**Hand-over note: visit to a crop-spraying contractor**

They spray vines and terraced fields for farmers, and they build and repair their own field equipment. They want a battery hexacopter that sprays, to replace knapsack crews where tractors can't go. They will take 60 a year. It is a middle-priced tool: it has to earn its keep, but nobody pays for polish.

**What it must do**
- Carry 30 litres (30 kg) of spray.
- Hover for 0.12 h, about 7 minutes, with a full tank on one pack.
- Deliver 6 l/min, with droplet size set in flight, independently of flow.
- Weigh 32 kg with pack and empty tank, so that two people can lift it.
- Stand open on a trailer deck 3.2 m square.
- Fold by hand, with no tools and no loose parts, into a load bed 1.5 m by 1.5 m under a cover 1.0 m high.
- Let the crew lift out tank and pack without tools.
- Survive a hard landing at three times its full weight.

**What it must fit**
They already own the battery packs and chargers: 14 cells, 51.8 V, 22 Ah, 8 kg. The pack's body is 90 x 175 mm and 272 mm deep. It hangs from a wider head, whose two 12 mm contacts face down under an overhang at one end.

**Where it works**
Outdoors, in dust, drizzle and its own spray mist, and it is hosed down every evening. Arms get broken, so a crew must be able to change one at the field's edge with hand tools.

**Who makes it**
A small machine shop. At this number it can pay for only a handful of moulds, and two fitters assemble everything with ordinary tools.

The designer's answer:

**What the brief means in newtons and amps**

1. **Flying weight.** The budget is 32 + 30 = 62 kg. My pieces, fasteners and cables add up to 36.8 kg, so I size for 66.8 kg: 109 N per rotor in hover (66.8 × 9.81 / 6). I want twice that for gusts and climbing, so each arm must carry 218 N.

2. **Rotors of 914 mm.** Ideal hover power is 5.4 kW (six discs of 0.656 m², 109 N each). With 0.7 for the blades and 0.9 for motors and controllers, that is 8.6 kW. Rotors of 762 mm would need a fifth more. Rotors of 1,016 mm need arms about 100 mm longer, and the folded machine would then be about 1,525 mm long, too long for the load bed.

3. **Direct-drive motors.** Hover takes about 1,280 W per shaft at an estimated 2,600 rpm, or 4.7 N m; the motor is rated at 5.5 and peaks at 9.5. Twice the thrust takes 9.4, too near for an estimate: thrust must be measured before release, and the motor enlarged if it falls short. At 100 rpm per volt the peak draws 100 A, so each motor has a 120 A controller. It is potted against the aluminium box under the motor, which cools it.

**A tank that passes through the frame**

4. **Two bays joined by two rails, the tank between them.** Its weight stays near the middle as it empties. In the 190 x 269 mm well, 30 litres need 587 mm of height. Standing on rails at 597 mm, a tank of this section would break the 1.0 m limit; hung wholly under a frame at 534 mm, it would reach the ground. So it passes through, and its shoulders rest on the rails.

5. **Rails as beams and cable ducts.** At full thrust the three rotors of one bay bend the middle by up to 410 N m, ignoring the relief from their own weight. Each rail is a milled channel 45 mm high, 20 wide and 3 thick: 205 N m / 3,015 mm³ = 68 MPa. Its hollow carries the leads between the bays.

6. **The pack in the rear bay.** It drops through a slot onto a floating socket, so a sheet-metal guide locates the pack and the contacts don't. Alone it moves the centre of mass 19 mm aft (8 × 155 / 66.8), which the rotors trim out. Tank and pack each lie under a quarter-turn latch.

**Six arms that fold past each other**

7. **Side arms fold along the body, at two heights.** The front pair is at 568 mm, the rear pair at 633. The front pair folds first, under the open rear arms. Its hub bolts stand 128 mm above the arm's axis, so with upright pins they would hit the rear tube. A taller frame would cure that, but it adds weight. Tilting the front hinges by 10° lowers the motor by about 130 mm where it passes.

8. **End arms fold straight down.** Folded up, they would stand about 1.2 m high.

9. **Carbon tubes, 40 x 37 mm.** At the side socket's mouth, 218 N × 0.688 m = 150 N m gives 89 MPa.

10. **A screw, not a lever, locks each side hinge.** An over-centre lever is quicker but loses its grip as the faces wear. Full thrust puts 170 N m on the joint. Over the 26 mm from mid-height to the upper edge, pin and lock must hold 6.5 kN: about 3.7 on the pin and 2.9 on the lock. That is 90 MPa in the lock's 6.4 mm waist. The screw is captive.

11. **A union sleeve locks each end hinge.** It draws the joint shut all round with an M48 x 2 thread. 104 N m over a radius of 22.7 mm makes 4.6 kN. At a friction of 0.15 that takes about 35 N m on a 54 mm sleeve, more than a hand gives, so the sleeve needs more leverage, such as a captive folding handle.

**Droplets set by speed**

12. **Four spinning discs under the side arms.** With nozzles, pressure ties droplet size to flow. A disc's speed sets it separately. Two diaphragm pumps of 5 l/min feed the front and rear pairs. At 6 l/min and 12,000 rpm a disc needs 0.05 N m (0.025 kg/s × 0.04² × 1,257); seal and air add about 0.01 by estimate. A motor 26 mm long, rated at 0.04, would have to run slower at full flow, so each disc has one of 36 mm, rated at 0.07. With the pumps they draw about 500 W, or 9.6 A, so driver and fuse are for 15 A.

13. **Hoses and leads.** The 8 mm hoses cross each side hinge's axis below the pin, so folding doesn't pull on them. Power and signal leads run inside hinges and tubes.

**Current for a few seconds**

14. **One distribution board in each bay.** Full thrust takes about 470 A (8.6 kW × 2^1.5 / 51.8 V). The socket bears 500 A for a minute. Each board takes half, through 250 A terminals, and feeds three arms through 90 A plugs. The front board also feeds the spray drives, so full thrust overloads its terminals once the pack sags below about 51 V, and the socket below about 50: thrust must be capped there, or both made larger.

**Landing**

15. **Bent aluminium tube, 25 x 1.5 mm.** Three times full weight is 490 N per leg. The foot stands 239 mm to the side of the socket, so a leg that gets no help from its neighbours sees 117 N m and 191 MPa. Skids and cross bars share this.

**Making 60 a year**
- Bay plates, bulkheads and covers of the boxes: laser-cut aluminium. Only the battery guide is bent.
- Rails, posts, side roots, side sockets and leg sockets: milled 6061. End plugs are 7075. Threads and reamed holes are masked when anodised.
- Hinge pins, lock screws, end roots and sleeves: turned.
- Legs and skids: bent before ageing to T6, at 60 and 75 mm radius.
- Pod clamps: sawn from one hollow extrusion, about 35 m a year, then bored and slit.
- Cheeks, fairings, arm rests, tees and most atomizer pieces: sintered PA12, which needs no tools.
- Moulds go only where shape demands them: the rotationally moulded tank, two vacuum-formed covers and the lamp lens.
- Bought: motors, controllers, blades, tubes, pumps, electronics, valves, clips and seals.

**Assembly and service**
1. Dowel and screw rails, then posts with their roots, to the bottom plates.
2. Screw on the leg sockets; build the landing gear aside and set the frame on it.
3. Fit boards, leads and bulkheads; close the bays with the top plates.
4. Hang the arms; fit pods and atomizers.
5. Plug in the arms, then shut the cheeks.
6. Fit electronics, covers, pack, pumps, hoses and tank; propellers last.

To change a side arm, lift out pack and tank, take off the bay's cover and then the cheek, part two plugs and the hose, draw the leads, undo the lock and take out the hinge pin. An end arm has a sleeve and a hinge bolt instead, and no hose.

**Check against the brief**
- 30 litres: about 30.7 by estimate; to be confirmed on the first moulding.
- 32 kg: missed, at 36.8 kg. Frame, arms and pods must lose 4.8 kg, which by estimate also brings the hover time near its limit; where, and at what stress, has to be worked out piece by piece.
- 0.12 h hovering full: missed by estimate. 85% of 1.14 kWh at 8.6 kW lasts 6.8 minutes; at 62 kg and 7.7 kW it would be 7.5 against the 7.2 needed, too close to call before a flight with a full tank.
- 6 l/min: the pumps are rated at 10 together; hose losses to be tested.
- Droplet size independent of flow: met by estimate. At 6 l/min and 12,000 rpm a disc needs 0.06 N m (0.05 for the liquid, 0.01 for seal and air), and its motor is rated at 0.07. The drag of seal and air is to be measured.
- Open: met, 2.64 x 2.77 m.
- Folded: met, 1,325 mm long, under 1,300 wide with the front blades turned out, 866 high.
- Tank and pack without tools: met. Folding too, but not opening for flight: a hand can't yet tighten the side locks and end sleeves enough.
- Room for their packs: only at nominal size, with 0.5 mm on each side in the slot. Tolerances of case and bent guide can use that up: their packs and contacts have to be measured, and slot and guide sized to the largest.
- Hard landing: the straight leg tube holds, at 191 MPa against a yield of 240. Its bend, the socket's screws in the 3 mm plate and a landing on one skid, with up to twice the load and so 382 MPa in the tube, have to be worked out and strengthened to suit; the nylon tees are to be tested.
- Arm change with hand tools: met, but the cheek's sealant has to be renewed.
- Rain and hosing: missed in the rear bay. The battery guide is open toward the bulkhead, so with the pack out water reaches the power board; the guide must be closed and sealed. Other seals to be tested.
- Price: not costed.

**Weak spots, all still open**
- Hand-tightening gives a side lock about 1.3 kN, less than its share of 2.9 kN at full thrust and even of 1.4 kN in hover, so the joint's lower edge can open by a hair. Stiffness in flight is to be tested. Working in every hover can loosen or crack the lock, so a hand must be able to tighten it well past 2.9 kN: that is its pull once the faces part, and a loaded trial joint must show what keeps them shut.
- An end arm's pod, about 1.7 kg at 510 mm, pulls with 8.5 N m against a brake of about 7. The brake slows the fall; a hand must guide it. Before release the brake must be made to hold the whole arm, tube included.
- Folded end arms hang 9 mm above the floor, so they fold only on flat ground. The contractor must be asked whether that will do on terraces.
- 470 A is 21 times the pack's capacity in ampere-hours; its short-time rating must be confirmed.

**Arms that don't yet hold fast, and 4.8 kg too many**

The model that follows has none of these changes yet. Side locks, end sleeves, end brakes, the open battery guide, the pack's fit, the overload at full thrust and the landing gear's strength hold up its release; so does the weight, unless the contractor accepts the shortfall.

design.py (build123d, millimetres) builds the pieces and their assembly, and ends with product, the parts list, where each made piece names the folder of its shop programs. Part 1 of 5:

FILE: design.py
"""Crop-spraying hexacopter with cross-folding arms, a drop-in 30 l tank and four disc atomizers. The nose points to +x."""
import math
from collections import defaultdict, namedtuple
from functools import cache

from build123d import *


# ---------------------------------------------------------------- sizes
PITCH = {3: 0.5, 4: 0.7, 5: 0.8, 6: 1.0, 8: 1.25, 12: 1.25}  # ISO 261; M12 is fine, the others coarse
CLEAR = {3: 3.4, 4: 4.5, 5: 5.5, 6: 6.6}  # ISO 273 medium
G_QUARTER, G_PITCH = 13.157, 1.337  # ISO 228 G1/4
G_EIGHTH, G_EIGHTH_PITCH = 9.728, 0.907  # ISO 228 G1/8
CAP_HEAD = {3: (5.5, 3, 2.5), 4: (7, 4, 3), 5: (8.5, 5, 4), 6: (10, 6, 5), 8: (13, 8, 6)}  # ISO 4762: head, height, key
BUTTON_HEAD = {3: (5.7, 1.65, 2), 4: (7.6, 2.2, 2.5), 5: (9.5, 2.75, 3), 6: (10.5, 3.3, 4)}  # ISO 7380
LOCK_NUT = {4: (7, 3.2, 5), 5: (8, 4.7, 6.2), 6: (10, 5.2, 7), 8: (13, 6.8, 9.2)}  # ISO 10511: flats, hexagon, height
TAPPING_PILOT = 2.3
LEAD_IN, EDGE_BREAK = 0.5, 0.3
DOWEL_D, DOWEL_LEN, DOWEL_PRESS, DOWEL_SLIP = 5, 10, 0.02, 0.03  # ISO 2338 m6

# Centre frame. A bay is drawn with +x away from the tank; the rear one is turned half round.
Bay = namedtuple("Bay", "name turn splay top arm_z roll")
FRONT = Bay("Front", 0, 21, 622, 568, 10)  # the hinge's roll lets the motor dip under the rear arm
REAR = Bay("Rear", 180, 22.5, 667, 633, 0)
PLATE_T, BELLY_Z = 3, 534
DECK_Z = BELLY_Z + PLATE_T
BAY_X, NOSE_X, HALF_W = 100, 305, 160
SHOULDER_AT, SHOULDER_W, NOSE_W, POST_T = (184, 142), 94, 90, 10
POST_SKIN, POST_RIM, POCKET_R, PLATE_LIP = 2.5, (6, 14), 4.5, 1.5  # the rim widens toward the arm's root
NOSE_SCREW_Y, NOSE_TAB_W, NOSE_TAB_TOP = 37, 56, 639
POST_DOWEL_Y, END_DOWEL_Y, FRAME_DOWEL_X, NOSE_LIP = 22, 15, 128, 2.5
FRAME_T, FRAME_END, FRAME_WALL = 20, 135, 3
RAIL_Z, CORBEL_X, CORBEL_SCREW_X = (552, 597), 66, 83
FRAME_Y = HALF_W - FRAME_T / 2
RAIL_COVER_T, RAIL_SCREW_X, RAIL_SCREW_Z = 1.5, (74, 92), 546
BULKHEAD_X, BULKHEAD_T, TAB_W, TAB_Y, TAB_PLAY = 103, 1.5, 20, (-60, 60), 0.4
EDGE_STRIP = (8, 1, 38)  # leg, thickness and length of the rubber angle at each mouth of a rail
CHEEK_WALL, CHEEK_DEPTH, CHEEK_FLANGE, CHEEK_BULGE, CHEEK_SCREW = 2.5, 12, 9, 6, 26
CHEEK_PROUD, CHEEK_GAP = 0.8, 0.4  # the gap takes a bead of peelable sealant
GROMMET_AT, GROMMET_D, LEAD_WAY_D = (119, 0), 18, 10
DECK_GROMMET_AT, RADAR_LEAD_AT, DRAIN_AT, DRAIN_D = (203, 0), (192, 112), (288, 22), 4

# Covers: corners (x, half width, z) of their facets.
COVER_WALL, COVER_R, COVER_GAP, DIMPLE_D, SEAL_WASHER = 2, 5, 1.5, 12, (4, 9, 1.5)
RIM_SEAL_LIP, RIM_SEAL_SQUEEZE = (1, 3), 0.4
CANOPY = [(102, 160, 625), (146, 160, 625), (227, 129, 625), (305, 52, 625), (103, 156, 637), (170, 100, 740), (340, 56, 706), (344, 59, 688)]
CANOPY_SEAM = ((200, 625), (340, 697))
REAR_COVER = [(101, 160, 670), (149, 160, 670), (227, 128, 670), (328, 62, 670), (103, 148, 695), (255, 98, 711), (310, 56, 706)]
PILLARS = {FRONT: ((216, 68, 100), (264, 42, 90)), REAR: ((143, 118, 20), (290, 36, 30))}  # x, y, height
TAIL_X, TAIL_HALF, TAIL_DROP, TAIL_SCREW = 328, 62, 26, (316, 32)
ANTENNA_AT, ANTENNA_H, ANTENNA_LUG, ANTENNA_LEAD = (214, 139), 50, 4, (230, 632)
FAIRING_SCREW, FAIRING_FLOOR, HEAD_ROOM = (256, 74), 3, (10.5, 3.2)

# Battery
BATTERY_X, BATTERY_W, BATTERY_DROP, BATTERY_HEAD, BATTERY_PLAY = (110, 200), 175, 272, 37, 0.5
BATTERY_NOSE, SOCKET_X, SOCKET_SCREW_Y = 246, 232, 31
SOCKET_BODY, SOCKET_WAY, SOCKET_FLOAT, SHOULDER_SCREW = (20, 48, 26), (20, 44), 0.8, (4, 6)  # ISO 7379 shoulder screw
CONTACT_D, POLE_Y, TAB_X, TAB_T, TAB_DROP = 12, 12, 2, 8, 14
SEAT_T, SEAT_FITTED = 4, 2.8  # foam under the pack's head and the socket
GUIDE_T, GUIDE_R, GUIDE_EAR, GUIDE_SCREW_X, GUIDE_SCREW_Y = 1.2, 2, (128, 184), (138, 174), 102
LATCHES = {"battery": (172, -106, 0), "tank": (114, -107, 90)}  # in the rear bay: x, y, turn
LATCH_REACH, LATCH_W, LATCH_T, LATCH_TURN, LATCH_WASHER = 36, 24, 4, 90, (5.3, 15, 1.2)
LATCH_POST_D, LATCH_WAIST_D, LATCH_TRACK_R, STOP_PIN, STOP_PIN_AT = 22, 12, 7.5, (3, 8), -45
PLUNGER, PLUNGER_AT, BALL_D, BALL_STROKE, DETENT_D = (4, 5), 135, 3, 0.8, 2.4

# Arms
TUBE_D, TUBE_BORE, BOND = 40, 37, 0.1
ROOT_PCD, CABLE_WAY, ROOT_THREAD = 38, 25, 12
SIDE_REACH = 780
ROOT_LEN, ROOT_W, ROOT_H, ROOT_CHAMFER, ROOT_RECESS = 60, 54, 52, 11, 2.5
ROOT_HOLLOW, ROOT_HOLLOW_Y, ROOT_FOOT = 42, -3, 17
PIN_Y, PIN_D, KNUCKLE_R, KNUCKLE_H, KNUCKLE_PLAY, KNUCKLE_FLAT = 30, 10, 10, 30, 0.1, 28
BUSH_D, BUSH_PRESS = 12, 0.05  # ISO 3547 wrapped bush
Brake = namedtuple("Brake", "bush lining spring free")  # of a fold: bore, outside and thickness of each, and the spring's free height
SIDE_BRAKE = Brake((10, 13, 12), (10.2, 20, 1), (8.2, 20, 1), 1.55)  # 1.1 kN give 4 N m; a front arm's weight turns it with 2.8
END_BRAKE = Brake((6, 10, 10), (6.4, 16, 1), (6.4, 14, 1.5), 1.9)
SPRING_DISH, THRUST_PLAY = 0.2, 0.05
SOCKET_FLANGE, TUBE_SEAT, SOCKET_LEN, SOCKET_D, RETAINER_X = 16, 18, 92, 46, 70
LOCK_Y, LOCK_LUG_Y, LOCK_LUG_HALF, ROOT_LUG, SOCKET_LUG = -38, -47.5, 7, 13, 28
LOCK_THREAD, LOCK_BORE, LOCK_WAIST_D, LOCK_STOP_X, LOCK_TURNS, INSERT_D, INSERT_LEN = 8, 10, 6.4, 23, 10, 12, 11.5
KNOB_D, KNOB_H, KNOB_HOLLOW = 26, 14, (21, 3)
KNOB_RING, SLEEVE_RING, FEED_RING = (7, 1.5), (39.5, 1.5), (4, 2)  # O-rings, bore and cord
RING_LEAD_LEN, RING_LEAD_ANGLE = 2, 15  # ISO 3601-2 lead-in for the knob's O-ring
END_Z, END_JOINT_X, END_MOTOR_X, END_FOLD = 610, 386, 865, 90
END_ROOT_LEN, END_REACH = END_JOINT_X - NOSE_X, END_MOTOR_X - END_JOINT_X
SLEEVE_THREAD, SLEEVE_PITCH, SLEEVE_GRIP, SLEEVE_TURNS, WAIST_D, COLLAR_D, COLLAR_PLAY = 48, 2, 18, 10, 49, 45.5, 0.1
SLEEVE_D, SLEEVE_END, SLEEVE_TAPER, FLUTES, FLUTE_D, FLUTE_DEPTH = 54, 46, 16, 12, 12, 1.2
END_FLANGE_D, END_FLANGE_T, END_GROOVES, END_GROOVE_W, END_ROOT_BORE = 56, 18, (-59, -53), 2.5, 37
END_PIN, END_PIN_D, EAR_W, EAR_H, EAR_D = (-31, WAIST_D / 2), 6, 18, 38, 74
LINK_H, LINK_Y, EYE_R, HEEL, END_SLOT_Y = 20, (7, 20), 8, 18, 13
PLUG_COLLAR, PLUG_END, PLUG_BORE, PLUG_WAY_D, PLUG_WAY_Y = 24, 84, 30, 19, -4
RING_GROOVE_D, RING_GROOVE_X = 42.4, (27, 29)  # in the sleeve
PLUG_RETAINER = SLEEVE_END + SLEEVE_TURNS * SLEEVE_PITCH + BUTTON_HEAD[4][0] / 2  # its head stops the sleeve
CLIP_X, CLIP_PITCH, CLIP_W, CLIP_BASE, STEM_W = 118, (22, 38), 16, 5, 12
CLIP_JAW, CLIP_MOUTH, CLIP_BACK, CLIP_PRELOAD, SADDLE_W, SADDLE_H = 1.2, 33, 4.6, 0.3, 26, 14
REST_COLLAR, REST_BOLT_Z, RADAR_AT = 38, 13, (19, -15)  # on a cross bar; the radar lies below it and inboard
CLIP_Z = {FRONT: 597, REAR: 621}
CLIP_THREAD = 4  # blind, in the side frame; its drill stops short of the dowel's hole
COIL_R = 10  # of the leads in a tube
HOSE_CLIP_X, HOSE_DROP, BAND_X, BAND_T = 320, 32, (622, 672), 2
HOSE_BOW, HOSE_PIN_DROP = {FRONT: (226, 156, 494), REAR: (240, 140, 512)}, {FRONT: 60, REAR: 88}  # slack in the bay; depth under the hinge

# Motor pods: the origin is where the rotor's axis meets the tube's, +x outward.
CLAMP_X, CLAMP_D, TUBE_END, SLIT = (-48, 50), 46, 20, 2
CLAMP_CORE, CLAMP_PLAY, POD_PIN_X, POD_PIN = 38.5, 0.06, (-9, 9), (4, 5)  # the bore as extruded is the tube's stop
SEAM_X, SEAM_DEPTH, SEAM_ARC, SEAM_SAW = (-24, 24), 1.2, (-48, 8), 32
LUG_HALF, LUG_DROP, LUG_SCREW_Z, CLAMP_SCREW_X, BRACKET_SCREW_X = 8, 36, -29, (-42, -22, -2, 14), (-32, -12)
SADDLE_Z, POD_W, POD_WAY_X, POD_WAY_D, LAMP_SCREW_X = (21, 25), 62, 31, 18, 45
LAMP_LEN, LAMP_SEAT, LAMP_DUCT = 16, 7, 10
LENS_WALL, LENS_CORNER_R, LENS_DOME_R, LENS_SEAT_R, LAMP_BOARD_D = 3, 1.5, 5.5, 0.5, 33  # inside radii
MOTOR_SCREWS = [(x, y) for x in (-20, 20) for y in (-27, 27)]
BOX_X, BOX_TOP, BOX_WALL, BOX_CORNER, BOX_COVER_T, BOX_ROOF = (-92, 50), 49, 2, 9, 1.5, 3
BOX_Z, PHASE_WAY_X = SADDLE_Z[1] + BOX_COVER_T, 28
BOX_SCREWS, BOX_RIBS, RIB_H = [(-80, y) for y in (-25, 25)], (-84, -75, -66, -57), 2.5
MOTOR_D, BELL_Z, BELL_TOP, SHAFT_D = 104, 61, 95, 12
STATOR_D, STATOR_Z, TEETH, MAGNETS, BEARING_Z = 92, (66, 86), 36, 40, (56, 79)
BEARING, BEARING_PRESS = (12, 28, 8), 0.01  # 6001
PROP_R, BLADE_PIVOT, BLADE_ROOT_D, BLADE_ROOT_T, BLADE_Z, BLADE_BOLT = 457, 32, 30, 10, 111, 8
WASHER_D, WASHER_T, WAVE_GAP, JOURNAL_D = 26, 1.2, 0.6, 14
HUB_W, HUB_FOOT, HUB_BOSS, HUB_PLATE_T = 28, 4, 26, 3
HUB_SCREWS = [(x, y) for x in (-8, 8) for y in (-20, 20)]
HUB_SEAT = BLADE_Z - BLADE_ROOT_T / 2 - WASHER_T - WAVE_GAP
HUB_PLATE_Z = BLADE_Z + BLADE_ROOT_T / 2 + WASHER_T
# radius, leading edge, trailing edge, thickness, pitch angle
BLADE = [(62, 14, -14, 9, 0), (80, 19, -21, 9, 9), (105, 26, -35, 8.5, 17), (135, 29, -43, 8, 18), (175, 28, -40, 7, 16), (230, 25, -32, 6, 14),
         (300, 21, -24, 5, 12), (370, 17, -19, 4, 10), (425, 13, -15, 3, 9), (PROP_R, 7, -12, 2, 8)]
BLADE_FOLD, BLADE_DROOP = 106.4, 9

# Atomizers, in the pod's frame
STALK_WALL, SPIGOT_LEN, STALK_SEAT = 1.5, 22, -44
Stalk = namedtuple("Stalk", "x d socket_end end bolt_z motor_z")
STOUT = Stalk(-28, 28, -93, -194, -78, -232)
SLIM = Stalk(-50, 22, -72, -242, -61, -261)
HOOD_D, HOOD_Z, RING_T, BODY_END, GUARD_END, GUARD_D = 56, (-213, -224), 5, -271, -290, 88
HOOD_SCREW_R, FEED_R, FEED_D, FEED_BOSS, FEED_THREAD, FEED_SEAT = 22, 21.5, 3.8, 30, 6, (8.4, 1.6)
PORT_INSERT, PORT_BOSS_D, FITTING_H, VALVE_H, SPOUT_R, SPOUT_D, SPOUT_RISE, WEEP_R, WEEP_D, SPIGOT_BORE = (12, 8), 17, 16, 32, 12, 7, 5, 11, 2, 7
FIN_D, FIN_ROOT_D, FIN_Z, FIN_GROOVES, FIN_PITCH, FIN_SCREW_R = 44, 40, (-258, -300), 8, 4, 17.2
CAP_T, CONE_D, CONE_Z, CONE_FEED_R, CONE_FEED_Z, FEED_TURN = 5, (66, 90), (-307, -319), 31, -293, -130
SPIN_D, SPIN_LEN, SPIN_SCREW_R, DISC_DROP, DISC_D, DISC_HUB = 28, 36, 8, 66, 80, 7  # the disc's rim runs 4.5 below the guard's lip
SEAL, SEAL_SEAT = (6, 12, 4), 11.6  # rubber-cased
SUMP_D, THROAT_D, THROAT_CHAMFER, FEED_KNEE_Z = 20, 38, 1, -264.5  # the feed slants at 45 degrees between motor room and throat

# Tank: corners (x, half width, z) of four lumps that are rounded and united.
TANK_WALL, TANK_R, TANK_FLOOR = 3, 9, 160
END_PAD_T, SIDE_PAD_T, TANK_PAD, TANK_PAD_Z, PAD_SQUEEZE = 10, 6, (80, 24), 566, 2
WELL_X, WELL_Y = BULKHEAD_X - END_PAD_T + PAD_SQUEEZE, HALF_W - FRAME_T - RAIL_COVER_T - SIDE_PAD_T + PAD_SQUEEZE
WELL_FLAT, WELL_TAPER = (54, 62), 3  # half widths of the flats: full, the narrow end walls swell by 2.5 of the 5 that they have
TANK_WELL = [(s * x, y, z) for s in (1, -1) for x, y, z in (
    (WELL_X - WELL_TAPER, WELL_FLAT[1], 172), (WELL_FLAT[0] - WELL_TAPER / 2, WELL_Y - WELL_TAPER, TANK_FLOOR), (WELL_X + 0.5, WELL_FLAT[1], 655), (WELL_FLAT[0], WELL_Y + 0.5, 655))]
TANK_NOTCH, NOTCH_TURN = (-90, 60, 735), -25  # across a corner of the crown, where the latch reaches over the shoulder
TANK_SHOULDER = [(-93, 146, 597), (-81, 158, 597), (82, 158, 597), (94, 146, 597), (-91, 146, 709), (-79, 158, 707), (85, 158, 690), (97, 146, 690)]
TANK_CROWN = [(-90, 136, 660), (-78, 148, 660), (70, 148, 660), (-90, 136, 772), (-78, 148, 768), (-68, 140, 784), (70, 148, 768), (60, 140, 784), (-90, 60, 790), (-68, 60, 802), (60, 60, 802)]
TANK_NOSE = [(0, 144, 650), (60, 144, 650), (92, 100, 650), (0, 144, 765), (94, 144, 752), (36, 72, 834), (176, 62, 797), (182, 62, 768), (150, 110, 780), (162, 104, 748), (24, 112, 806)]
HANDLE = ((-85, 40), (780, 866), 28, 26)  # x, z, width, bar
NECK_AT, NECK_TILT, NECK_D, NECK_H, NECK_PITCH, NECK_WASTE = (109, 811), 15, 96, 31, 6, 8
NECK_WAIST, THREAD_PLAY = (78, 5), 0.3  # diameter and height: inside, its step carries the strainer
FILLER_D, FILLER_H, CAP_ROOF, CAP_FLUTES, VENT_D, GASKET_T, GASKET_SQUEEZE = 112, 21, 3, 24, 6, 2, 0.3
STRAINER_RIM, STRAINER_DEPTH, STRAINER_SLOTS, STRAINER_SLOT_W = (81, 2), 70, 18, 4  # it keeps out leaves and foil
OUTLET_D, OUTLET_H, OUTLET_PITCH, OUTLET_CAP_D, OUTLET_CAP_H, OUTLET_ROOF = 32, 14, 4, 43, 22, 8

Neck = namedtuple("Neck", "d pitch high turns")  # moulded with the tank; the thread stands half a pitch proud
FILLER_NECK, OUTLET_NECK = Neck(NECK_D, NECK_PITCH, NECK_H, 2), Neck(OUTLET_D, OUTLET_PITCH, OUTLET_H, 2)

# Landing gear
LEG_D, LEG_WALL, LEG_BEND_R, SKID_BEND_R, SLIP = 25, 1.5, 60, 75, 0.3
LEG_TOP, LEG_HIP_Z, LEG_KNEE, LEG_FOOT = (130, 144), 448, (326, 225, 203), (326, 280, 17)
SKID_END, SKID_RISE_X, SKID_HIGH_Z, FOOT_D, FOOT_LEN = 455, (278, 158), 92, 34, 92
LEG_FLANGE_T, LEG_SOCKET_D, LEG_SOCKET_LEN, LEG_BOLT_DROP = 5, 32, 47, 29
LEG_SCREWS, LEG_BOLTS = [(x, 6) for x in (-21, 21)], [(x, -22) for x in (-17, 17)]
TEE_D, TEE_LEN, TEE_H, TEE_SEAT, TEE_BOLT, TEE_EAR = 33, 52, 56, 15, 27, (22, 46)
TEE_SOCKET_D, TEE_WEB_T, TEE_SLIT, TEE_SLIT_Z = 35, 10, 0.6, 36
BAR_D, BAR_UP, BAR_SEAT, BAR_SOCKET, BAR_BOLT, COLLAR_LEN = 20, 130, 19, 50, 38, 40

# Plumbing and electronics
PUMP_AT, PUMP_PORT_Z, PUMP_SCREWS = (168, 48), -28, [(x, y) for x in (-26, 26) for y in (-30, 30)]
METER_ALONG, METER_D, FILTER_ALONG, FILTER_D = 105, 35, 228, 23
INLET_TEE_AT, INLET_DROP, TEE_OFFSET, ELBOW_LEG = (214, 0), 20, 14, 18
TEES = {FRONT: (221, -78), REAR: (218, 0)}
LEAD_TIES, STALK_TIE_Z = (32, 280), -150
RADAR_SCREW_Y, CAMERA_Z, CAMERA_LEAD_Z, CAMERA_SCREW_Y = 30, 553, 549, 24
BOARD_X, BOARD_SIZE, BOARD_T, BOARD_R, BOARD_RISE, BOARD_OUTLET_Y = 246, (70, 100), 2, 3, 12, 32
BOARD_SCREWS = [(x, y) for x in (-30, 30) for y in (-45, 45)]
BOARD_PLUGS, BOARD_INLET, XT90_PITCH, XT90_HOLE = ((25, 0, 90), (2, 40, 0), (2, -40, 0)), (-24, POLE_Y), 11, 4.7
TERMINAL, TERMINAL_HOLE, PALM, LUG_LEN, BENT_LUG, LUG_TURN, MAIN_LEAD_D = (16, 10), 9.2, (13, 2.5), 26, (13, 20), 130, 10
TERMINAL_SCREW = (6, 12)  # ISO 7380, on all lugs; it ends above a terminal's soldered spigot
# The sealed plug of an arm's thin leads hangs under the deck: x, y and heading
LEAD_PLUG, SIDE_LEAD_PLUG, END_LEAD_PLUG = (10, 30), {FRONT: (180, 78, 90), REAR: (143, 104, 0)}, (274, 26, -90)
# x, y, length, width, height; each has two ears
BOXES = {"Power module": (160, 88, 54, 40, 16), "Receiver": (160, -88, 52, 42, 14), "Spray driver": (166, 0, 47, 34, 24)}
CONTROLLER, PAD_T, COMPASS_X, EAR_OUT = (168, 0, 46, 72, 18), 4, 232, 5
COMPASS_H = 94  # as far from the power leads as the canopy allows

X, Y, Z = Vector(1, 0, 0), Vector(0, 1, 0), Vector(0, 0, 1)
SIDES = (1, -1)
CUT = Mode.SUBTRACT


# ---------------------------------------------------------------- features
def sin(a):
    return math.sin(math.radians(a))


def cos(a):
    return math.cos(math.radians(a))


def spot(place, *point):
    """A point of a placed frame."""
    return (place * Pos(*point)).position


def heading(place, way):
    """A direction of a placed frame."""
    return spot(place, *way) - place.position


def facing(at, way, x_dir=None):
    return Location(Plane(origin=at, x_dir=x_dir, z_dir=way))


def block(xs, ys, zs, r=0, mode=Mode.ADD):
    """A block between limits, its upright edges rounded."""
    prism([(xs[0], ys[0], r), (xs[1], ys[0], r), (xs[1], ys[1], r), (xs[0], ys[1], r)], zs, mode=mode)


def about(size, middle=0):
    return middle - size / 2, middle + size / 2


def rod(d, at, way, length, mode=Mode.ADD):
    with Locations(facing(at, way)):
        Cylinder(d / 2, length, align=(Align.CENTER, Align.CENTER, Align.MIN), mode=mode)


def outline(corners):
    """A sketch through corners (u, v) or (u, v, radius)."""
    with BuildSketch(mode=Mode.PRIVATE) as sketch:
        Polygon(*[c[:2] for c in corners], align=None)
        for u, v, r in (c for c in corners if len(c) > 2 and c[2]):
            fillet(sketch.vertices().sort_by_distance((u, v, 0))[0], r)
    return sketch.sketch


def prism(corners, span, plane=Plane.XY, mode=Mode.ADD):
    extrude(plane.offset(span[0]) * outline(corners), span[1] - span[0], dir=plane.z_dir, mode=mode)


def turned(profile, axis=Axis.Z, mode=Mode.ADD):
    """A profile of (diameter, place along the axis) or (diameter, place, corner radius), revolved."""
    section = Plane.XZ * outline([(d / 2, h, *r) for d, h, *r in profile]) if axis == Axis.Z else outline([(h, -d / 2, *r) for d, h, *r in profile])
    revolve(section, axis, mode=mode)


def ring(outer, inner, span, axis=Axis.Z, mode=Mode.ADD):
    turned([(inner, span[0]), (outer, span[0]), (outer, span[1]), (inner, span[1])], axis, mode)


def hexagon(flats):
    return [(flats / 2 / cos(30) * cos(a), flats / 2 / cos(30) * sin(a)) for a in range(0, 360, 60)]


def mirrored(half):
    """An outline from its half on +v."""
    return half + [(c[0], -c[1], *c[2:]) for c in half[::-1]]


Hole = namedtuple("Hole", "at along d depth kind", defaults=["drilled"])  # or "reamed", "dowel" (reamed, blind), "tapped" (blind), "tapped through"


def drill(holes):
    for h in holes:
        rod(h.d, h.at, h.along, h.depth, CUT)
        if h.kind == "tapped":
            rod(tap_drill(h.d), h.at, h.along, h.depth + 3 * PITCH[h.d], CUT)
        if h.kind == "dowel":
            rod(pilot := round(h.d - 0.2, 1), h.at, h.along, h.depth + 0.7, CUT)
            with Locations(facing(h.at, h.along) * Pos(0, 0, h.depth + 0.7 + 0.15 * pilot)):
                Cone(pilot / 2, 0, 0.3 * pilot, mode=CUT)


def tap_drill(d):
    return round(d - PITCH[d] + 0.01, 1)


def through(points, d, t, kind="drilled", z=0):
    """Holes down through a plate that lies on z."""
    return [Hole((x, y, z + t), -Z, d, t, kind) for x, y in points]


def both(points):
    return [(x, s * y) for x, y in points for s in SIDES]


def faceted(corners, inset=0, open_below=False):
    """The convex body through corners and their mirror images, each facet set in."""
    body = ConvexPolyhedron([(x, s * y, z) for x, y, z in corners for s in SIDES], mode=Mode.PRIVATE).solid()
    for facet in body.faces() if inset else ():
        if not (open_below and facet.normal_at().Z < -0.999):
            body = body.split(Plane(facet).offset(-inset), Keep.BOTTOM)
    return body.clean()


# ---------------------------------------------------------------- frames
def bay_frame(bay):
    return Rot(0, 0, bay.turn)


def shoulder_frame(bay, side):
    """In the bay: on the shoulder post's outer face, x along the side arm."""
    return Pos(SHOULDER_AT[0], side * SHOULDER_AT[1], 0) * Rot(0, 0, side * (90 - bay.splay))


def hinge_roll(bay, side):
    """Turns the hinge so that its pin lies toward the tank."""
    return Rot(-bay.roll if side > 0 else 180 + bay.roll, 0, 0)


def joint_frame(bay, side):
    return shoulder_frame(bay, side) * Pos(ROOT_LEN, 0, bay.arm_z)


def cheek_frame(bay, side):
    """In the bay: the middle of the edge from shoulder to nose, y pointing in; and the edge's length."""
    a, b = spot(shoulder_frame(bay, side), 0, -side * SHOULDER_W / 2, 0), Vector(NOSE_X, side * NOSE_W / 2, 0)
    return facing((a + b) / 2, Z, (a - b) * side), (a - b).length


def shoulder_screws(bay):
    """On the post: its edge screws, of which one also holds the leg socket."""
    at = spot(shoulder_frame(bay, 1).inverse(), LEG_TOP[0] + LEG_SCREWS[1][0], LEG_TOP[1] + LEG_SCREWS[1][1], 0)
    return [(at.X, at.Y), (at.X, -at.Y)]


def plan(place, points):
    return [tuple(spot(place, x, y, 0))[:2] for x, y in points]


def post_screws(bay, top):
    """In the bay: the M5 screws that bear directly on a plate."""
    inner, outer = plan(shoulder_frame(bay, 1), shoulder_screws(bay))
    return both([outer, (NOSE_X - POST_T / 2, NOSE_SCREW_Y)] + ([inner, (CLIP_X, FRAME_Y)] if top else [(CORBEL_SCREW_X, FRAME_Y)]))


# Dowels carry the arms' moments from roots to posts, plates and side frames; the screws only clamp.
POST_DOWELS, END_DOWELS, ROOT_DOWELS = both([(-POST_T / 2, POST_DOWEL_Y)]), both([(-POST_T / 2, END_DOWEL_Y)]), about(ROOT_PCD)
DOWEL_SUNK = DOWEL_LEN - PLATE_T + 0.2


def dowel_hole(at, way, sunk=DOWEL_SUNK):
    return Hole(at, way, DOWEL_D - DOWEL_PRESS, sunk + 0.3, "dowel")


def plate_dowels(bay, top):
    return both(plan(shoulder_frame(bay, 1), POST_DOWELS) + [(FRAME_DOWEL_X, FRAME_Y)]) + ([] if top else shifted(END_DOWELS, (NOSE_X, 0)))


def cheek_screws(bay):
    return both(plan(cheek_frame(bay, 1)[0], [(s * CHEEK_SCREW, CHEEK_DEPTH / 2) for s in SIDES]))


def box_screws(name):
    x, y, length = BOXES[name][:3]
    return [(x + s * (length / 2 + EAR_OUT), y) for s in SIDES]


def shifted(points, by):
    return [(by[0] + x, by[1] + y) for x, y in points]


def side_fold(bay):
    return 90 + bay.splay


def folded_tube(bay):
    """Where a bay's folded side arm passes the other bay's clip: out from the side frame, height, and its dip in degrees."""
    arm = joint_frame(bay, 1) * hinge_roll(bay, 1) * Pos(0, PIN_Y, 0) * Rot(0, 0, side_fold(bay)) * Pos(0, -PIN_Y, 0)
    at = spot(arm, (-CLIP_X - arm.position.X) / heading(arm, X).X, 0, 0)
    return at.Y - HALF_W, at.Z, -math.degrees(math.asin(heading(arm, X).Z))


def leg_points(hand):
    """The leg's centre line in the bay, from its socket to its tee."""
    knee, foot = (Vector(x, hand * y, z) for x, y, z in (LEG_KNEE, LEG_FOOT))
    top, hip = (Vector(LEG_TOP[0], hand * LEG_TOP[1], z) for z in (BELLY_Z - LEG_FLANGE_T, LEG_HIP_Z))
    return [top, hip, knee, foot + (knee - foot).normalized() * TEE_SEAT]


LEG_LEAN = math.degrees(math.atan2(LEG_FOOT[1] - LEG_KNEE[1], LEG_KNEE[2] - LEG_FOOT[2]))
BAR_HALF = LEG_FOOT[1] - BAR_UP * sin(LEG_LEAN) - BAR_SEAT
SKID_POINTS = [Vector(s * x, 0, z) for s in (-1, 1) for x, z in ((SKID_END, 0), (SKID_RISE_X[0], 0), (SKID_RISE_X[1], SKID_HIGH_Z - LEG_FOOT[2]))[::-s]]
NECK = Pos(NECK_AT[0], 0, NECK_AT[1]) * Rot(0, NECK_TILT, 0)
OUTLET = Pos(0, 0, TANK_FLOOR) * Rot(180, 0, 0)
NECKS = ((NECK, FILLER_NECK), (OUTLET, OUTLET_NECK))
REAR_DECK, FRONT_DECK = REAR.top + PLATE_T, FRONT.top + PLATE_T
BATTERY_Z, LATCH_SEAT = REAR_DECK + SEAT_FITTED, SEAT_FITTED + BATTERY_HEAD


def tee_frame(hand):
    """In the bay: on the skid's axis, z up the leg, y outward."""
    return Pos(LEG_FOOT[0], hand * LEG_FOOT[1], LEG_FOOT[2]) * Rot(0, 0, 90 - 90 * hand) * Rot(LEG_LEAN, 0, 0)


# ---------------------------------------------------------------- centre frame
def plate_outline(bay, top):
    notch = NOSE_TAB_W / 2 + 0.3
    if top and bay == FRONT:
        rim = [(x, y + RIM_SEAL_LIP[0] + 0.5, 2) for x, y in ((BAY_X, HALF_W), *(c[:2] for c in CANOPY[1:4]))]
        return mirrored(rim + [(NOSE_X, notch), (NOSE_X - POST_T - CAP_HEAD[5][1] - 1, notch, 2)])
    a, b = plan(shoulder_frame(bay, 1), [(PLATE_LIP, SHOULDER_W / 2), (PLATE_LIP, -SHOULDER_W / 2)])
    gusset = [(BAY_X, 93, 4), (CORBEL_X, 93 + BAY_X - CORBEL_X, 4), (CORBEL_X, HALF_W, 2)]
    nose = [(TAIL_X, TAIL_HALF, 3)] if top else [(NOSE_X + NOSE_LIP, NOSE_W / 2 - 1), (NOSE_X + NOSE_LIP, notch + 4), (NOSE_X, notch + 1.5)]
    return mirrored(([(BAY_X, HALF_W, 2)] if top else gusset) + [(FRAME_END, HALF_W), a, b] + nose)


def plate_holes(bay, top):
    """Holes that are drilled after cutting."""
    if top and bay == FRONT:
        tapped = box_screws("Power module") + box_screws("Receiver") + both([FAIRING_SCREW])
    elif top:
        tapped = both([(SOCKET_X, SOCKET_SCREW_Y)])
    elif bay == FRONT:
        tapped = box_screws("Spray driver") + both(shifted(PUMP_SCREWS, PUMP_AT)) + [TEES[bay]]
    else:
        tapped = both([(x, GUIDE_SCREW_Y) for x in GUIDE_SCREW_X]) + [TEES[bay]]
    standoffs = through(both([p[:2] for p in PILLARS[bay]]), CLEAR[4], PLATE_T) if top else through(shifted(BOARD_SCREWS, (BOARD_X, 0)), 4.2, PLATE_T)
    return through(tapped, 3, PLATE_T, "tapped through") + standoffs + through(plate_dowels(bay, top), DOWEL_D + DOWEL_SLIP, PLATE_T, "reamed")


def bay_plate(bay, top):
    thick = (0, PLATE_T)
    with BuildPart() as plate:
        prism(plate_outline(bay, top), thick)
        for y in TAB_Y:
            block((BULKHEAD_X - TAB_PLAY, BULKHEAD_X + BULKHEAD_T + TAB_PLAY), about(TAB_W + 2 * TAB_PLAY, y), thick, mode=CUT)
        if bay == REAR:
            room = BATTERY_PLAY + (0 if top else GUIDE_T + 0.3)
            block((BATTERY_X[0] - BATTERY_PLAY, BATTERY_X[1] + room), about(BATTERY_W + 2 * room + (0 if top else 2 * GUIDE_R)), thick, 2, CUT)
        if bay == REAR and top:
            block(about(SOCKET_WAY[0], SOCKET_X + 1), about(SOCKET_WAY[1]), thick, 4, CUT)
            drill(through([at[:2] for at in LATCHES.values()], CLEAR[5], PLATE_T))
            drill(through(both([TAIL_SCREW]), CLEAR[3], PLATE_T))
        if bay == FRONT and top:
            drill(through([DECK_GROMMET_AT], GROMMET_D, PLATE_T))
        if bay == FRONT and not top:
            drill(through([GROMMET_AT], GROMMET_D, PLATE_T) + through([INLET_TEE_AT], CLEAR[4], PLATE_T))
        if bay == REAR and not top:
            drill(through([RADAR_LEAD_AT], LEAD_WAY_D, PLATE_T))
        if not top:
            drill(through(both([DRAIN_AT]), DRAIN_D, PLATE_T))
        drill(through(post_screws(bay, top) + ([] if top else both(shifted(LEG_SCREWS + LEG_BOLTS, LEG_TOP))), CLEAR[5], PLATE_T))
        drill(through(cheek_screws(bay), CLEAR[3], PLATE_T))
        drill(plate_holes(bay, top))
    return plate.part


def make_front_bottom_plate():
    return bay_plate(FRONT, False)


def make_front_top_plate():
    return bay_plate(FRONT, True)


def make_rear_bottom_plate():
    return bay_plate(REAR, False)


def make_rear_top_plate():
    return bay_plate(REAR, True)


def clip_screws(bay):
    return [(s * CLIP_PITCH[0] / 2, CLIP_Z[bay] + t * CLIP_PITCH[1] / 2) for s in SIDES for t in SIDES]


def frame_pocket_top(bay):
    return RAIL_Z[1] - FRAME_WALL if bay == FRONT else bay.top - 18


def side_frame_holes(hand):
    holes = []
    for bay, way in ((FRONT, 1), (REAR, -1)):
        holes += [Hole((way * x, 0, DECK_Z), Z, 5, 11, "tapped") for x in (LEG_TOP[0] + LEG_SCREWS[0][0], CORBEL_SCREW_X)]
        holes += [Hole((way * CLIP_X, 0, bay.top), -Z, 5, 11, "tapped")]
        holes += [dowel_hole((way * FRAME_DOWEL_X, 0, z), into) for z, into in ((DECK_Z, Z), (bay.top, -Z))]
        holes += [Hole((way * x, -hand * FRAME_T / 2, RAIL_SCREW_Z), Y * hand, 3, 8, "tapped") for x in RAIL_SCREW_X]
        for x, z in clip_screws(bay):
            depth, kind = (FRAME_WALL, "tapped through") if z < frame_pocket_top(bay) else (CLIP_THREAD, "tapped")
            holes.append(Hole((way * CLIP_X + x, hand * FRAME_T / 2, z), Y * -hand, 3, depth, kind))
    return holes


def side_frame(hand):
    """The rail with a corner post of each bay; hollow from inside as a cable duct."""
    low, high, end = RAIL_Z[0] + FRAME_WALL, RAIL_Z[1] - FRAME_WALL, FRAME_END - FRAME_WALL
    with BuildPart() as frame:
        prism([(-FRAME_END, DECK_Z), (-CORBEL_X, DECK_Z), (-CORBEL_X, RAIL_Z[0], POCKET_R), (CORBEL_X, RAIL_Z[0], POCKET_R), (CORBEL_X, DECK_Z), (FRAME_END, DECK_Z),
               (FRAME_END, FRONT.top), (BAY_X, FRONT.top), (BAY_X, RAIL_Z[1], POCKET_R), (-BAY_X, RAIL_Z[1], POCKET_R), (-BAY_X, REAR.top), (-FRAME_END, REAR.top)], about(FRAME_T), Plane.XZ)
        duct = [(-end, low), (end, low), (end, high), (-BAY_X - FRAME_WALL, high), (-BAY_X - FRAME_WALL, frame_pocket_top(REAR)), (-end, frame_pocket_top(REAR))]
        prism([(*c, POCKET_R) for c in duct], about(FRAME_T, hand * FRAME_WALL), Plane.XZ, CUT)
        drill(side_frame_holes(hand))
    return frame.part


def make_left_side_frame():
    return side_frame(1)


def make_right_side_frame():
    return side_frame(-1)


def make_rail_cover():
    end, foot = BULKHEAD_X - 0.2, DECK_Z + 2
    with BuildPart() as cover:
        prism([(-end, foot, 2), (-CORBEL_X, foot, 2), (-CORBEL_X, RAIL_Z[0], 4), (CORBEL_X, RAIL_Z[0], 4), (CORBEL_X, foot, 2), (end, foot, 2), (end, RAIL_Z[1] - 1, 2), (-end, RAIL_Z[1] - 1, 2)], (0, RAIL_COVER_T))
        drill(through([(s * x, RAIL_SCREW_Z) for x in RAIL_SCREW_X for s in SIDES], CLEAR[3], RAIL_COVER_T))
    return cover.part


def bulkhead(bay):
    with BuildPart() as wall:
        block(about(2 * (HALF_W - FRAME_T) - 0.4), (DECK_Z, bay.top - 0.1), (0, BULKHEAD_T))
        for y in TAB_Y:
            block(about(TAB_W, y), (BELLY_Z + 0.2, bay.top + PLATE_T - 0.2), (0, BULKHEAD_T), 1)
    return wall.part


def make_front_bulkhead():
    return bulkhead(FRONT)


def make_rear_bulkhead():
    return bulkhead(REAR)


def root_screws(roll=0):
    return [(ROOT_PCD / 2 * cos(roll + a), ROOT_PCD / 2 * sin(roll + a)) for a in range(45, 360, 90)]


def post_holes(z, roll, edge_screws, top):
    holes = [Hole((-POST_T, y, z + h), X, CLEAR[5], POST_T) for y, h in root_screws(roll)]
    holes += [Hole((-POST_T, r * cos(roll), z + r * sin(roll)), X, DOWEL_D + DOWEL_SLIP, POST_T, "reamed") for r in ROOT_DOWELS]
    return holes + [Hole((x, y, h), way, 5, 11, "tapped") for x, y in edge_screws for h, way in ((DECK_Z, Z), (top, -Z))]


def shoulder_post_holes(bay, side):
    dowels = [dowel_hole((x, y, z), way) for x, y in POST_DOWELS for z, way in ((DECK_Z, Z), (bay.top, -Z))]
    return post_holes(bay.arm_z, -side * bay.roll, shoulder_screws(bay), bay.top) + dowels


def post_pocket(width, zs):
    low, high = (width / 2 - rim for rim in POST_RIM)
    prism([(-low, zs[0], POCKET_R), (low, zs[0], POCKET_R), (high, zs[1], POCKET_R), (-high, zs[1], POCKET_R)], (-POST_T, -POST_SKIN), Plane.YZ, CUT)


def shoulder_post(bay, side):
    with BuildPart() as post:
        block((-POST_T, 0), about(SHOULDER_W), (DECK_Z, bay.top))
        if bay == REAR:
            post_pocket(SHOULDER_W, (DECK_Z + 18, bay.arm_z - 24))
        rod(CABLE_WAY, (0, 0, bay.arm_z), -X, POST_T, CUT)
        drill(shoulder_post_holes(bay, side))
    return post.part


def make_rear_shoulder_post():
    return shoulder_post(REAR, 1)


def make_left_shoulder_post():
    return shoulder_post(FRONT, 1)


def make_right_shoulder_post():
    return shoulder_post(FRONT, -1)


def end_post_holes(bay):
    camera = [Hole((-POST_T, s * CAMERA_SCREW_Y, CAMERA_Z), X, 3, POST_T, "tapped through") for s in SIDES if bay == FRONT]
    return post_holes(END_Z, 90, both([(-POST_T / 2, NOSE_SCREW_Y)]), bay.top) + camera + [dowel_hole((x, y, DECK_Z), Z) for x, y in END_DOWELS]


def end_post(bay):
    with BuildPart() as post:
        block((-POST_T, 0), about(NOSE_W), (DECK_Z, bay.top))
        if bay == FRONT:
            block((-POST_T, 0), about(NOSE_TAB_W), (bay.top, NOSE_TAB_TOP))
            rod(LEAD_WAY_D, (0, 0, CAMERA_LEAD_Z), -X, POST_T, CUT)
        post_pocket(NOSE_W, (CAMERA_Z + 6, END_Z - 24))
        rod(CABLE_WAY, (0, 0, END_Z), -X, POST_T, CUT)
        drill(end_post_holes(bay))
    return post.part


def make_nose_post():
    return end_post(FRONT)


def make_tail_post():
    return end_post(REAR)


def cheek(bay):
    """The faceted wall between shoulder and nose, and the door to the plugs. Its ends follow the edges of the posts."""
    (frame, length), zs = cheek_frame(bay, 1), (DECK_Z, bay.top)
    flanks = [heading(frame.inverse() * post, -X) for post in (shoulder_frame(bay, 1), Location())]
    ends = []
    for s, flank in zip(SIDES, flanks):
        tip = s * (length / 2 - CHEEK_GAP / flank.Y)
        ends += [(tip, -CHEEK_PROUD), (tip, 0), (tip + CHEEK_DEPTH * flank.X / flank.Y, CHEEK_DEPTH)][::s]
    inner = length / 2 - CHEEK_DEPTH - 4
    with BuildPart() as panel:
        prism(ends, zs)
        for inset, mode in ((0, Mode.ADD), (CHEEK_WALL, CUT)):
            for out, rim in ((CHEEK_PROUD, 0), (CHEEK_BULGE, 16)):
                with BuildSketch(Plane.XZ.offset(out - inset)):
                    with Locations((0, sum(zs) / 2)):
                        Rectangle(2 * (inner - rim), zs[1] - zs[0] - 2 * (CHEEK_FLANGE + rim))
            loft(ruled=True, mode=mode)
        block(about(2 * inner), (CHEEK_WALL - CHEEK_PROUD, CHEEK_DEPTH), (zs[0] + CHEEK_FLANGE, zs[1] - CHEEK_FLANGE), mode=CUT)
        drill([Hole((s * CHEEK_SCREW, CHEEK_DEPTH / 2, z), way, TAPPING_PILOT, CHEEK_FLANGE) for s in SIDES for z, way in zip(zs, (Z, -Z))])
    return panel.part


def make_front_cheek():
    return cheek(FRONT)


def make_rear_cheek():
    return cheek(REAR)


# ---------------------------------------------------------------- covers
def seam_z(x):
    (x0, z0), (x1, z1) = CANOPY_SEAM
    return z0 + (x - x0) * (z1 - z0) / (x1 - x0)


def under_seam(mode, drop=0):
    """The wedge under the canopy's rising edge."""
    near, far = CANOPY_SEAM[0][0] - 7, CANOPY_SEAM[1][0] + 20
    prism([(near, seam_z(near) - drop), (far, FRONT_DECK - 10), (far, seam_z(far) - drop)], about(2 * HALF_W + 20), Plane.XZ, mode)


@cache
def cover_form(bay, inset=0):
    """A cover's shape with a dimple for each screw; with an inset, the tool that it is formed over."""
    deck = bay.top + PLATE_T
    body = Solid.make_box(500, 500, 200, Plane((0, -250, deck - 10)))
    for facet in faceted(CANOPY if bay == FRONT else REAR_COVER).faces():
        if facet.normal_at().Z > 0.01:
            body = body.split(Plane(facet).offset(-COVER_R), Keep.BOTTOM)
    floor_r = DIMPLE_D / 2 + inset * math.tan(math.pi / 8)
    with BuildPart(mode=Mode.PRIVATE) as form:
        add(body.clean().offset_3d(None, COVER_R - inset, kind=Kind.ARC))
        with Locations([(x, s * y, deck + high + COVER_WALL - inset) for x, y, high in PILLARS[bay] for s in SIDES]):
            Cone(floor_r, floor_r + 14, 14, align=(Align.CENTER, Align.CENTER, Align.MIN), mode=CUT)
    return form.part


def cover_holes(bay):
    return [Hole((x, s * y, bay.top + PLATE_T + high + COVER_WALL), -Z, 5, COVER_WALL) for x, y, high in PILLARS[bay] for s in SIDES]


def formed_shell(bay):
    add(cover_form(bay))
    add(cover_form(bay, COVER_WALL), mode=CUT)
    block((0, 500), about(500), (0, bay.top + PLATE_T + COVER_GAP), mode=CUT)
    drill(cover_holes(bay))


def make_canopy():
    with BuildPart() as canopy:
        formed_shell(FRONT)
        under_seam(CUT)
    return canopy.part


def make_canopy_seal():
    """An angle strip round the canopy's rim, which the screws press on deck and fairing."""
    (x0, z0), (x1, z1) = CANOPY_SEAM
    rim = [(BAY_X - 10, z0 + COVER_GAP), (x0 + COVER_GAP * (x1 - x0) / (z1 - z0), z0 + COVER_GAP), (x1 + 20, seam_z(x1 + 20))]

    def band(inset, low, high):
        with BuildPart(mode=Mode.PRIVATE) as slab:
            add(cover_form(FRONT, inset))
            prism([(x, z + low) for x, z in rim] + [(x, z + high) for x, z in rim[::-1]], about(2 * HALF_W + 20), Plane.XZ, Mode.INTERSECT)
        return slab.part

    thick, high = RIM_SEAL_LIP
    strip, rooms = band(-thick, -COVER_GAP - RIM_SEAL_SQUEEZE, high), [band(0, 0, high + 1), band(COVER_WALL, -COVER_GAP - 1, 1)]
    with BuildPart() as seal:
        add(strip)
        add(rooms, mode=CUT)
        block((ANTENNA_AT[0] - 6, ANTENNA_AT[0] + 8), about(2 * HALF_W), (FRONT.top, FRONT_DECK + ANTENNA_LUG - RIM_SEAL_SQUEEZE), mode=CUT)
    return seal.part


def make_nose_fairing():
    with BuildPart() as fairing:
        add(faceted(CANOPY))
        add(faceted(CANOPY, COVER_WALL + 0.5, True), mode=CUT)
        under_seam(Mode.INTERSECT, COVER_GAP)
        block((CANOPY_SEAM[0][0] - 10, CANOPY_SEAM[0][0] + 5), about(2 * HALF_W), (FRONT_DECK, FRONT_DECK + 10), mode=CUT)
        block((NOSE_X - POST_T - 1, NOSE_X + 20), about(NOSE_TAB_W + 2 * CHEEK_GAP), (FRONT_DECK, NOSE_TAB_TOP + 0.5), mode=CUT)
        for s in SIDES:
            x, y = FAIRING_SCREW
            prism([(x - 9, s * y, 3), (x, s * (y - 9), 3), (x + 16, s * (y + 7)), (x + 7, s * (y + 16))], (FRONT_DECK, FRONT_DECK + FAIRING_FLOOR))
            rod(CLEAR[3] + SLIP, (x, s * y, FRONT_DECK), Z, FAIRING_FLOOR, CUT)
            x, y = ANTENNA_AT
            prism([(x - 6, s * (y - 7)), (x + 8, s * (y - 13)), (x + 8, s * (y + 6), 4), (x - 6, s * (y + 6), 4)], (FRONT_DECK, FRONT_DECK + ANTENNA_LUG))
            rod(6.4, (x, s * y, FRONT_DECK), Z, ANTENNA_LUG, CUT)  # SMA bulkhead
            rod(3.5, (ANTENNA_LEAD[0], s * y, ANTENNA_LEAD[1]), Y * -s, 40, CUT)
        drill(through(post_screws(FRONT, True), *HEAD_ROOM, z=FRONT_DECK))
    return fairing.part

def battery_opening():
    """It has a bay for each latch post."""
    half, back, r = BATTERY_W / 2 + 7, BATTERY_X[1] + 5, LATCH_POST_D / 2 + 2
    (x0, y0, _), (x1, y1, _) = LATCHES.values()
    return ([(BAY_X - 20, half)] + mirrored([(back, half, 7), (back, 40), (BATTERY_NOSE + 4, 40, 7)])
            + [(x0 + r, -half), (x0 + r, y0 - r, 10), (x0 - r, y0 - r, 10), (x0 - r, -half), (x1 + r, -half), (x1 + r, y1 - r, 10), (BAY_X - 20, y1 - r)])


def make_rear_cover():
    with BuildPart() as cover:
        formed_shell(REAR)
        prism(battery_opening(), (REAR_DECK, REAR_DECK + 60), mode=CUT)
    return cover.part


def make_tail_fairing():
    top, start = REAR.top, NOSE_X + CHEEK_GAP
    with BuildPart() as fairing:
        add(faceted([(start, TAIL_HALF + 12, top), (TAIL_X, TAIL_HALF, top), (TAIL_X + 7, TAIL_HALF - 6, top - 18), (TAIL_X, NOSE_W / 2, top - TAIL_DROP), (start, NOSE_W / 2 + 4, top - TAIL_DROP)]))
        block((NOSE_X + 2.5, TAIL_X - 2), about(2 * TAIL_SCREW[1] - 10), (top - TAIL_DROP + 2.5, top), 3, CUT)
        drill(through(both([TAIL_SCREW]), TAPPING_PILOT, 9, z=top - 9))
    return fairing.part


# ---------------------------------------------------------------- battery bay
GUIDE_TOP, GUIDE_START = REAR.top - 1, BATTERY_X[0] + 3


def make_battery_guide():
    """A channel with an ear bent out under the bottom plate on each side."""
    back, half, t, r = BATTERY_X[1] + BATTERY_PLAY, BATTERY_W / 2 + BATTERY_PLAY, GUIDE_T, GUIDE_R
    with BuildPart() as guide:
        prism([(GUIDE_START, half), (back, half, r), (back, -half, r), (GUIDE_START, -half), (GUIDE_START, -half - t), (back + t, -half - t, r + t), (back + t, half + t, r + t), (GUIDE_START, half + t)],
              (DECK_Z + 1, GUIDE_TOP))
        for s in SIDES:
            ear = [(half, DECK_Z + 1), (half, BELLY_Z - t, r + t), (GUIDE_SCREW_Y + 7, BELLY_Z - t), (GUIDE_SCREW_Y + 7, BELLY_Z), (half + t, BELLY_Z, r), (half + t, DECK_Z + 1)]
            prism([(s * c[0], *c[1:]) for c in ear], GUIDE_EAR, Plane.YZ)
        drill(through(both([(x, GUIDE_SCREW_Y) for x in GUIDE_SCREW_X]), CLEAR[3] + 0.6, t, z=BELLY_Z - t))
    return guide.part


def make_battery():
    x0, x1 = BATTERY_X
    middle = (x0 + x1) / 2
    with BuildPart() as pack:
        block(BATTERY_X, about(BATTERY_W), (-BATTERY_DROP, 0), 6)
        chamfer(pack.edges().group_by(Axis.Z)[0], 3)
        block((x0 - 3, x1 + 3), about(BATTERY_W + 10), (0, 8), 6)
        block((x0 - 2, x1 + 2), about(BATTERY_W + 8), (8, BATTERY_HEAD), 6)
        chamfer(pack.edges().group_by(Axis.Z)[-1], 2)
        block((x1 - 10, BATTERY_NOSE), about(70), (8, BATTERY_HEAD), 6)
        block(about(SOCKET_BODY[0] + 0.4, SOCKET_X), about(SOCKET_BODY[1] + 0.4), (8, SOCKET_BODY[2]), 4, CUT)
        for s in SIDES:
            block(about(40, middle), about(6, s * BATTERY_W / 2), (-BATTERY_DROP, 0), mode=CUT)
            rod(CONTACT_D, (SOCKET_X, s * POLE_Y, SOCKET_BODY[2]), -Z, 14)
            flank = s * (BATTERY_W / 2 - 2)
            prism([(middle + x, z) for z, x in mirrored([(-12, 16), (-18, 16), (-22, 10), (-38, 10)])], about(3, -flank), Plane.XZ)
            block(about(10, middle), about(3, flank + s), (-32, -19), mode=CUT)
        with Locations((x0, 0, -26)):
            with GridLocations(1, 20, 1, 6):
                Box(5, 9, 14, mode=CUT)
        prism([(-62, BATTERY_HEAD), (62, BATTERY_HEAD), (48, BATTERY_HEAD + 12, 6), (-48, BATTERY_HEAD + 12, 6)], about(22, middle), Plane.YZ)
        block(about(64, middle), about(84), (BATTERY_HEAD - 20, BATTERY_HEAD + 3), 8, CUT)
    return pack.part


def make_battery_socket():
    """It floats on two shoulder screws, so that the guide locates the pack and the contacts don't. Its tabs are tapped for the lugs."""
    long, wide, high = SOCKET_BODY
    flange = SHOULDER_SCREW[1] - SEAT_FITTED
    with BuildPart() as socket:
        block(about(long), about(wide), (0, high), 4)
        chamfer(socket.edges().group_by(Axis.Z)[-1], 1.5)
        block(about(long + 10), about(2 * SOCKET_SCREW_Y + 12), (0, flange), 4)
        for s in SIDES:
            block(about(PALM[0], TAB_X), about(TAB_T, s * POLE_Y), (-TAB_DROP - 7, 0))
            rod(6, (TAB_X, 0, -TAB_DROP), Y * s, POLE_Y + TAB_T, CUT)
            rod(CONTACT_D, (0, s * POLE_Y, high), -Z, 16, CUT)
        drill(through(both([(0, SOCKET_SCREW_Y)]), SHOULDER_SCREW[0] + 2 * SOCKET_FLOAT, flange))
    return socket.part


def make_shoulder_screw():
    d, length = SHOULDER_SCREW
    with BuildPart() as screw:
        turned([(0, -6), (3, -6), (3, 0), (d, 0), (d, length), (7, length), (7, length + 3), (0, length + 3)])
        prism(hexagon(2), (length + 1, length + 3), mode=CUT)
    return screw.part


def make_battery_seat():
    """The latch presses the pack's head into it; it also seals the socket's hole."""
    (x0, x1), half, thick = BATTERY_X, BATTERY_W / 2 + 6, (0, SEAT_T)
    with BuildPart() as seat:
        prism(mirrored([(x0 - 5, half, 4), (x1 + 4.5, half, 7), (x1 + 4.5, SOCKET_SCREW_Y + 7, 2), (BATTERY_NOSE + 2, SOCKET_SCREW_Y + 7, 6)]), thick)
        block((x0 - BATTERY_PLAY, x1 + BATTERY_PLAY), about(BATTERY_W + 2 * BATTERY_PLAY), thick, 6, CUT)
        block(about(SOCKET_WAY[0], SOCKET_X + 1), about(SOCKET_WAY[1]), thick, 4, CUT)
        drill(through(both([(SOCKET_X, SOCKET_SCREW_Y)]), SHOULDER_SCREW[0], SEAT_T))
    return seat.part


LATCH_TOP = LATCH_SEAT + LATCH_T + 0.7
LATCH_POST = [(5, 0), (LATCH_POST_D - 1, 0), (LATCH_POST_D, 0.5), (LATCH_POST_D, LATCH_SEAT), (7.9, LATCH_SEAT), (7.9, LATCH_TOP), (5, LATCH_TOP),
              (5, LATCH_TOP - 14), (tap_drill(5), LATCH_TOP - 14), (tap_drill(5), 12), (5, 12)]
LATCH_WAIST = (4, LATCH_SEAT - 9)
BALL_SUNK = math.sqrt(BALL_D ** 2 - DETENT_D ** 2) / 2


def on_track(angle):
    return LATCH_TRACK_R * cos(angle), LATCH_TRACK_R * sin(angle)


LATCH_POST_HOLES = [Hole((*on_track(at), LATCH_SEAT), -Z, d - DOWEL_PRESS, PLUNGER[1] + 0.3, "dowel") for at, d in ((STOP_PIN_AT, STOP_PIN[0]), (PLUNGER_AT, PLUNGER[0]))]
DETENT_HOLES = through([on_track(PLUNGER_AT - turn) for turn in (0, LATCH_TURN)], DETENT_D, LATCH_T)


def revolved(profile, axis=Axis.Z):
    with BuildPart() as piece:
        turned(profile, axis)
    return piece.part


def make_latch_post():
    with BuildPart() as post:
        turned(LATCH_POST)
        ring(LATCH_POST_D + 1, LATCH_WAIST_D, LATCH_WAIST, mode=CUT)
        drill(LATCH_POST_HOLES)
    return post.part


def make_battery_latch():
    """A quarter-turn tab: the post's pin stops it in the slot, and a ball clicks in at both ends. A second one keeps the tank."""
    r, slot = LATCH_W / 2, STOP_PIN[0] + 0.2
    short = math.degrees(0.1 / LATCH_TRACK_R)
    with BuildPart() as latch:
        prism([(-r, 0), (r, 0), (r, LATCH_REACH, 10), (-r, LATCH_REACH, 10)], (0, LATCH_T))
        rod(LATCH_W, (0, 0, 0), Z, LATCH_T)
        with BuildSketch():
            with BuildLine(mode=Mode.PRIVATE) as track:
                CenterArc((0, 0), LATCH_TRACK_R, STOP_PIN_AT - LATCH_TURN + short, LATCH_TURN - 2 * short)
            SlotArc(track.edges()[0], slot)
        extrude(amount=LATCH_T, dir=Z, mode=CUT)
        drill(through([(0, 0)], 8.15, LATCH_T) + DETENT_HOLES)
    return latch.part


def make_plunger_case():
    d, length = PLUNGER
    return revolved([(BALL_D + 0.05, -0.1), (d, -0.1), (d, -length), (0, -length), (0, 0.5 - length), (BALL_D + 0.05, 0.5 - length)])


def make_plunger_ball():
    with BuildPart() as ball:
        Sphere(BALL_D / 2)
    return ball.part


# ---------------------------------------------------------------- side arm hinges
def root_holes(length):
    return [Hole((-length, y, z), X, 5, ROOT_THREAD, "tapped") for y, z in root_screws()] + [dowel_hole((-length, y, 0), X, DOWEL_LEN / 2) for y in ROOT_DOWELS]


FORK_FLOOR, LOCK_LUG = PIN_Y - KNUCKLE_R - 0.5, [(LOCK_LUG_Y, LOCK_LUG_HALF), (-ROOT_W / 2, ROOT_H / 2 - ROOT_CHAMFER)]
SIDE_ROOT_HOLES = root_holes(ROOT_LEN) + [Hole((0, PIN_Y, ROOT_H / 2), -Z, PIN_D, ROOT_H, "reamed"), Hole((0, PIN_Y, ROOT_H / 2), -Z, SIDE_BRAKE.bush[1], (ROOT_H - KNUCKLE_H) / 2, "reamed"),
                                          Hole((0, LOCK_Y, 0), -X, INSERT_D, ROOT_LUG + 2, "tapped through")]
SIDE_SOCKET_HOLES = [Hole((0, PIN_Y, KNUCKLE_H / 2), -Z, BUSH_D, KNUCKLE_H, "reamed"), Hole((0, LOCK_Y, 0), X, LOCK_BORE, SOCKET_LUG, "reamed"),
                     Hole((LOCK_STOP_X, LOCK_LUG_Y, 0), Y, 3, 5, "tapped through"), Hole((RETAINER_X, -SOCKET_D / 2, 0), Y, 3, 5, "tapped through")]


def joint_section(end):
    """The joint face, with the lock's lug opposite the pin."""
    return mirrored([LOCK_LUG[0], (*LOCK_LUG[1], 2 * POCKET_R), (ROOT_CHAMFER - ROOT_W / 2, ROOT_H / 2), (end, ROOT_H / 2)])


def fork(start, end, high, brake):
    """The room for a knuckle and the lining under it."""
    low, top = -high / 2 - brake.lining[2], high / 2 + 2 * KNUCKLE_PLAY
    return [(start, low, POCKET_R), (end, low), (end, top), (start, top, POCKET_R)]
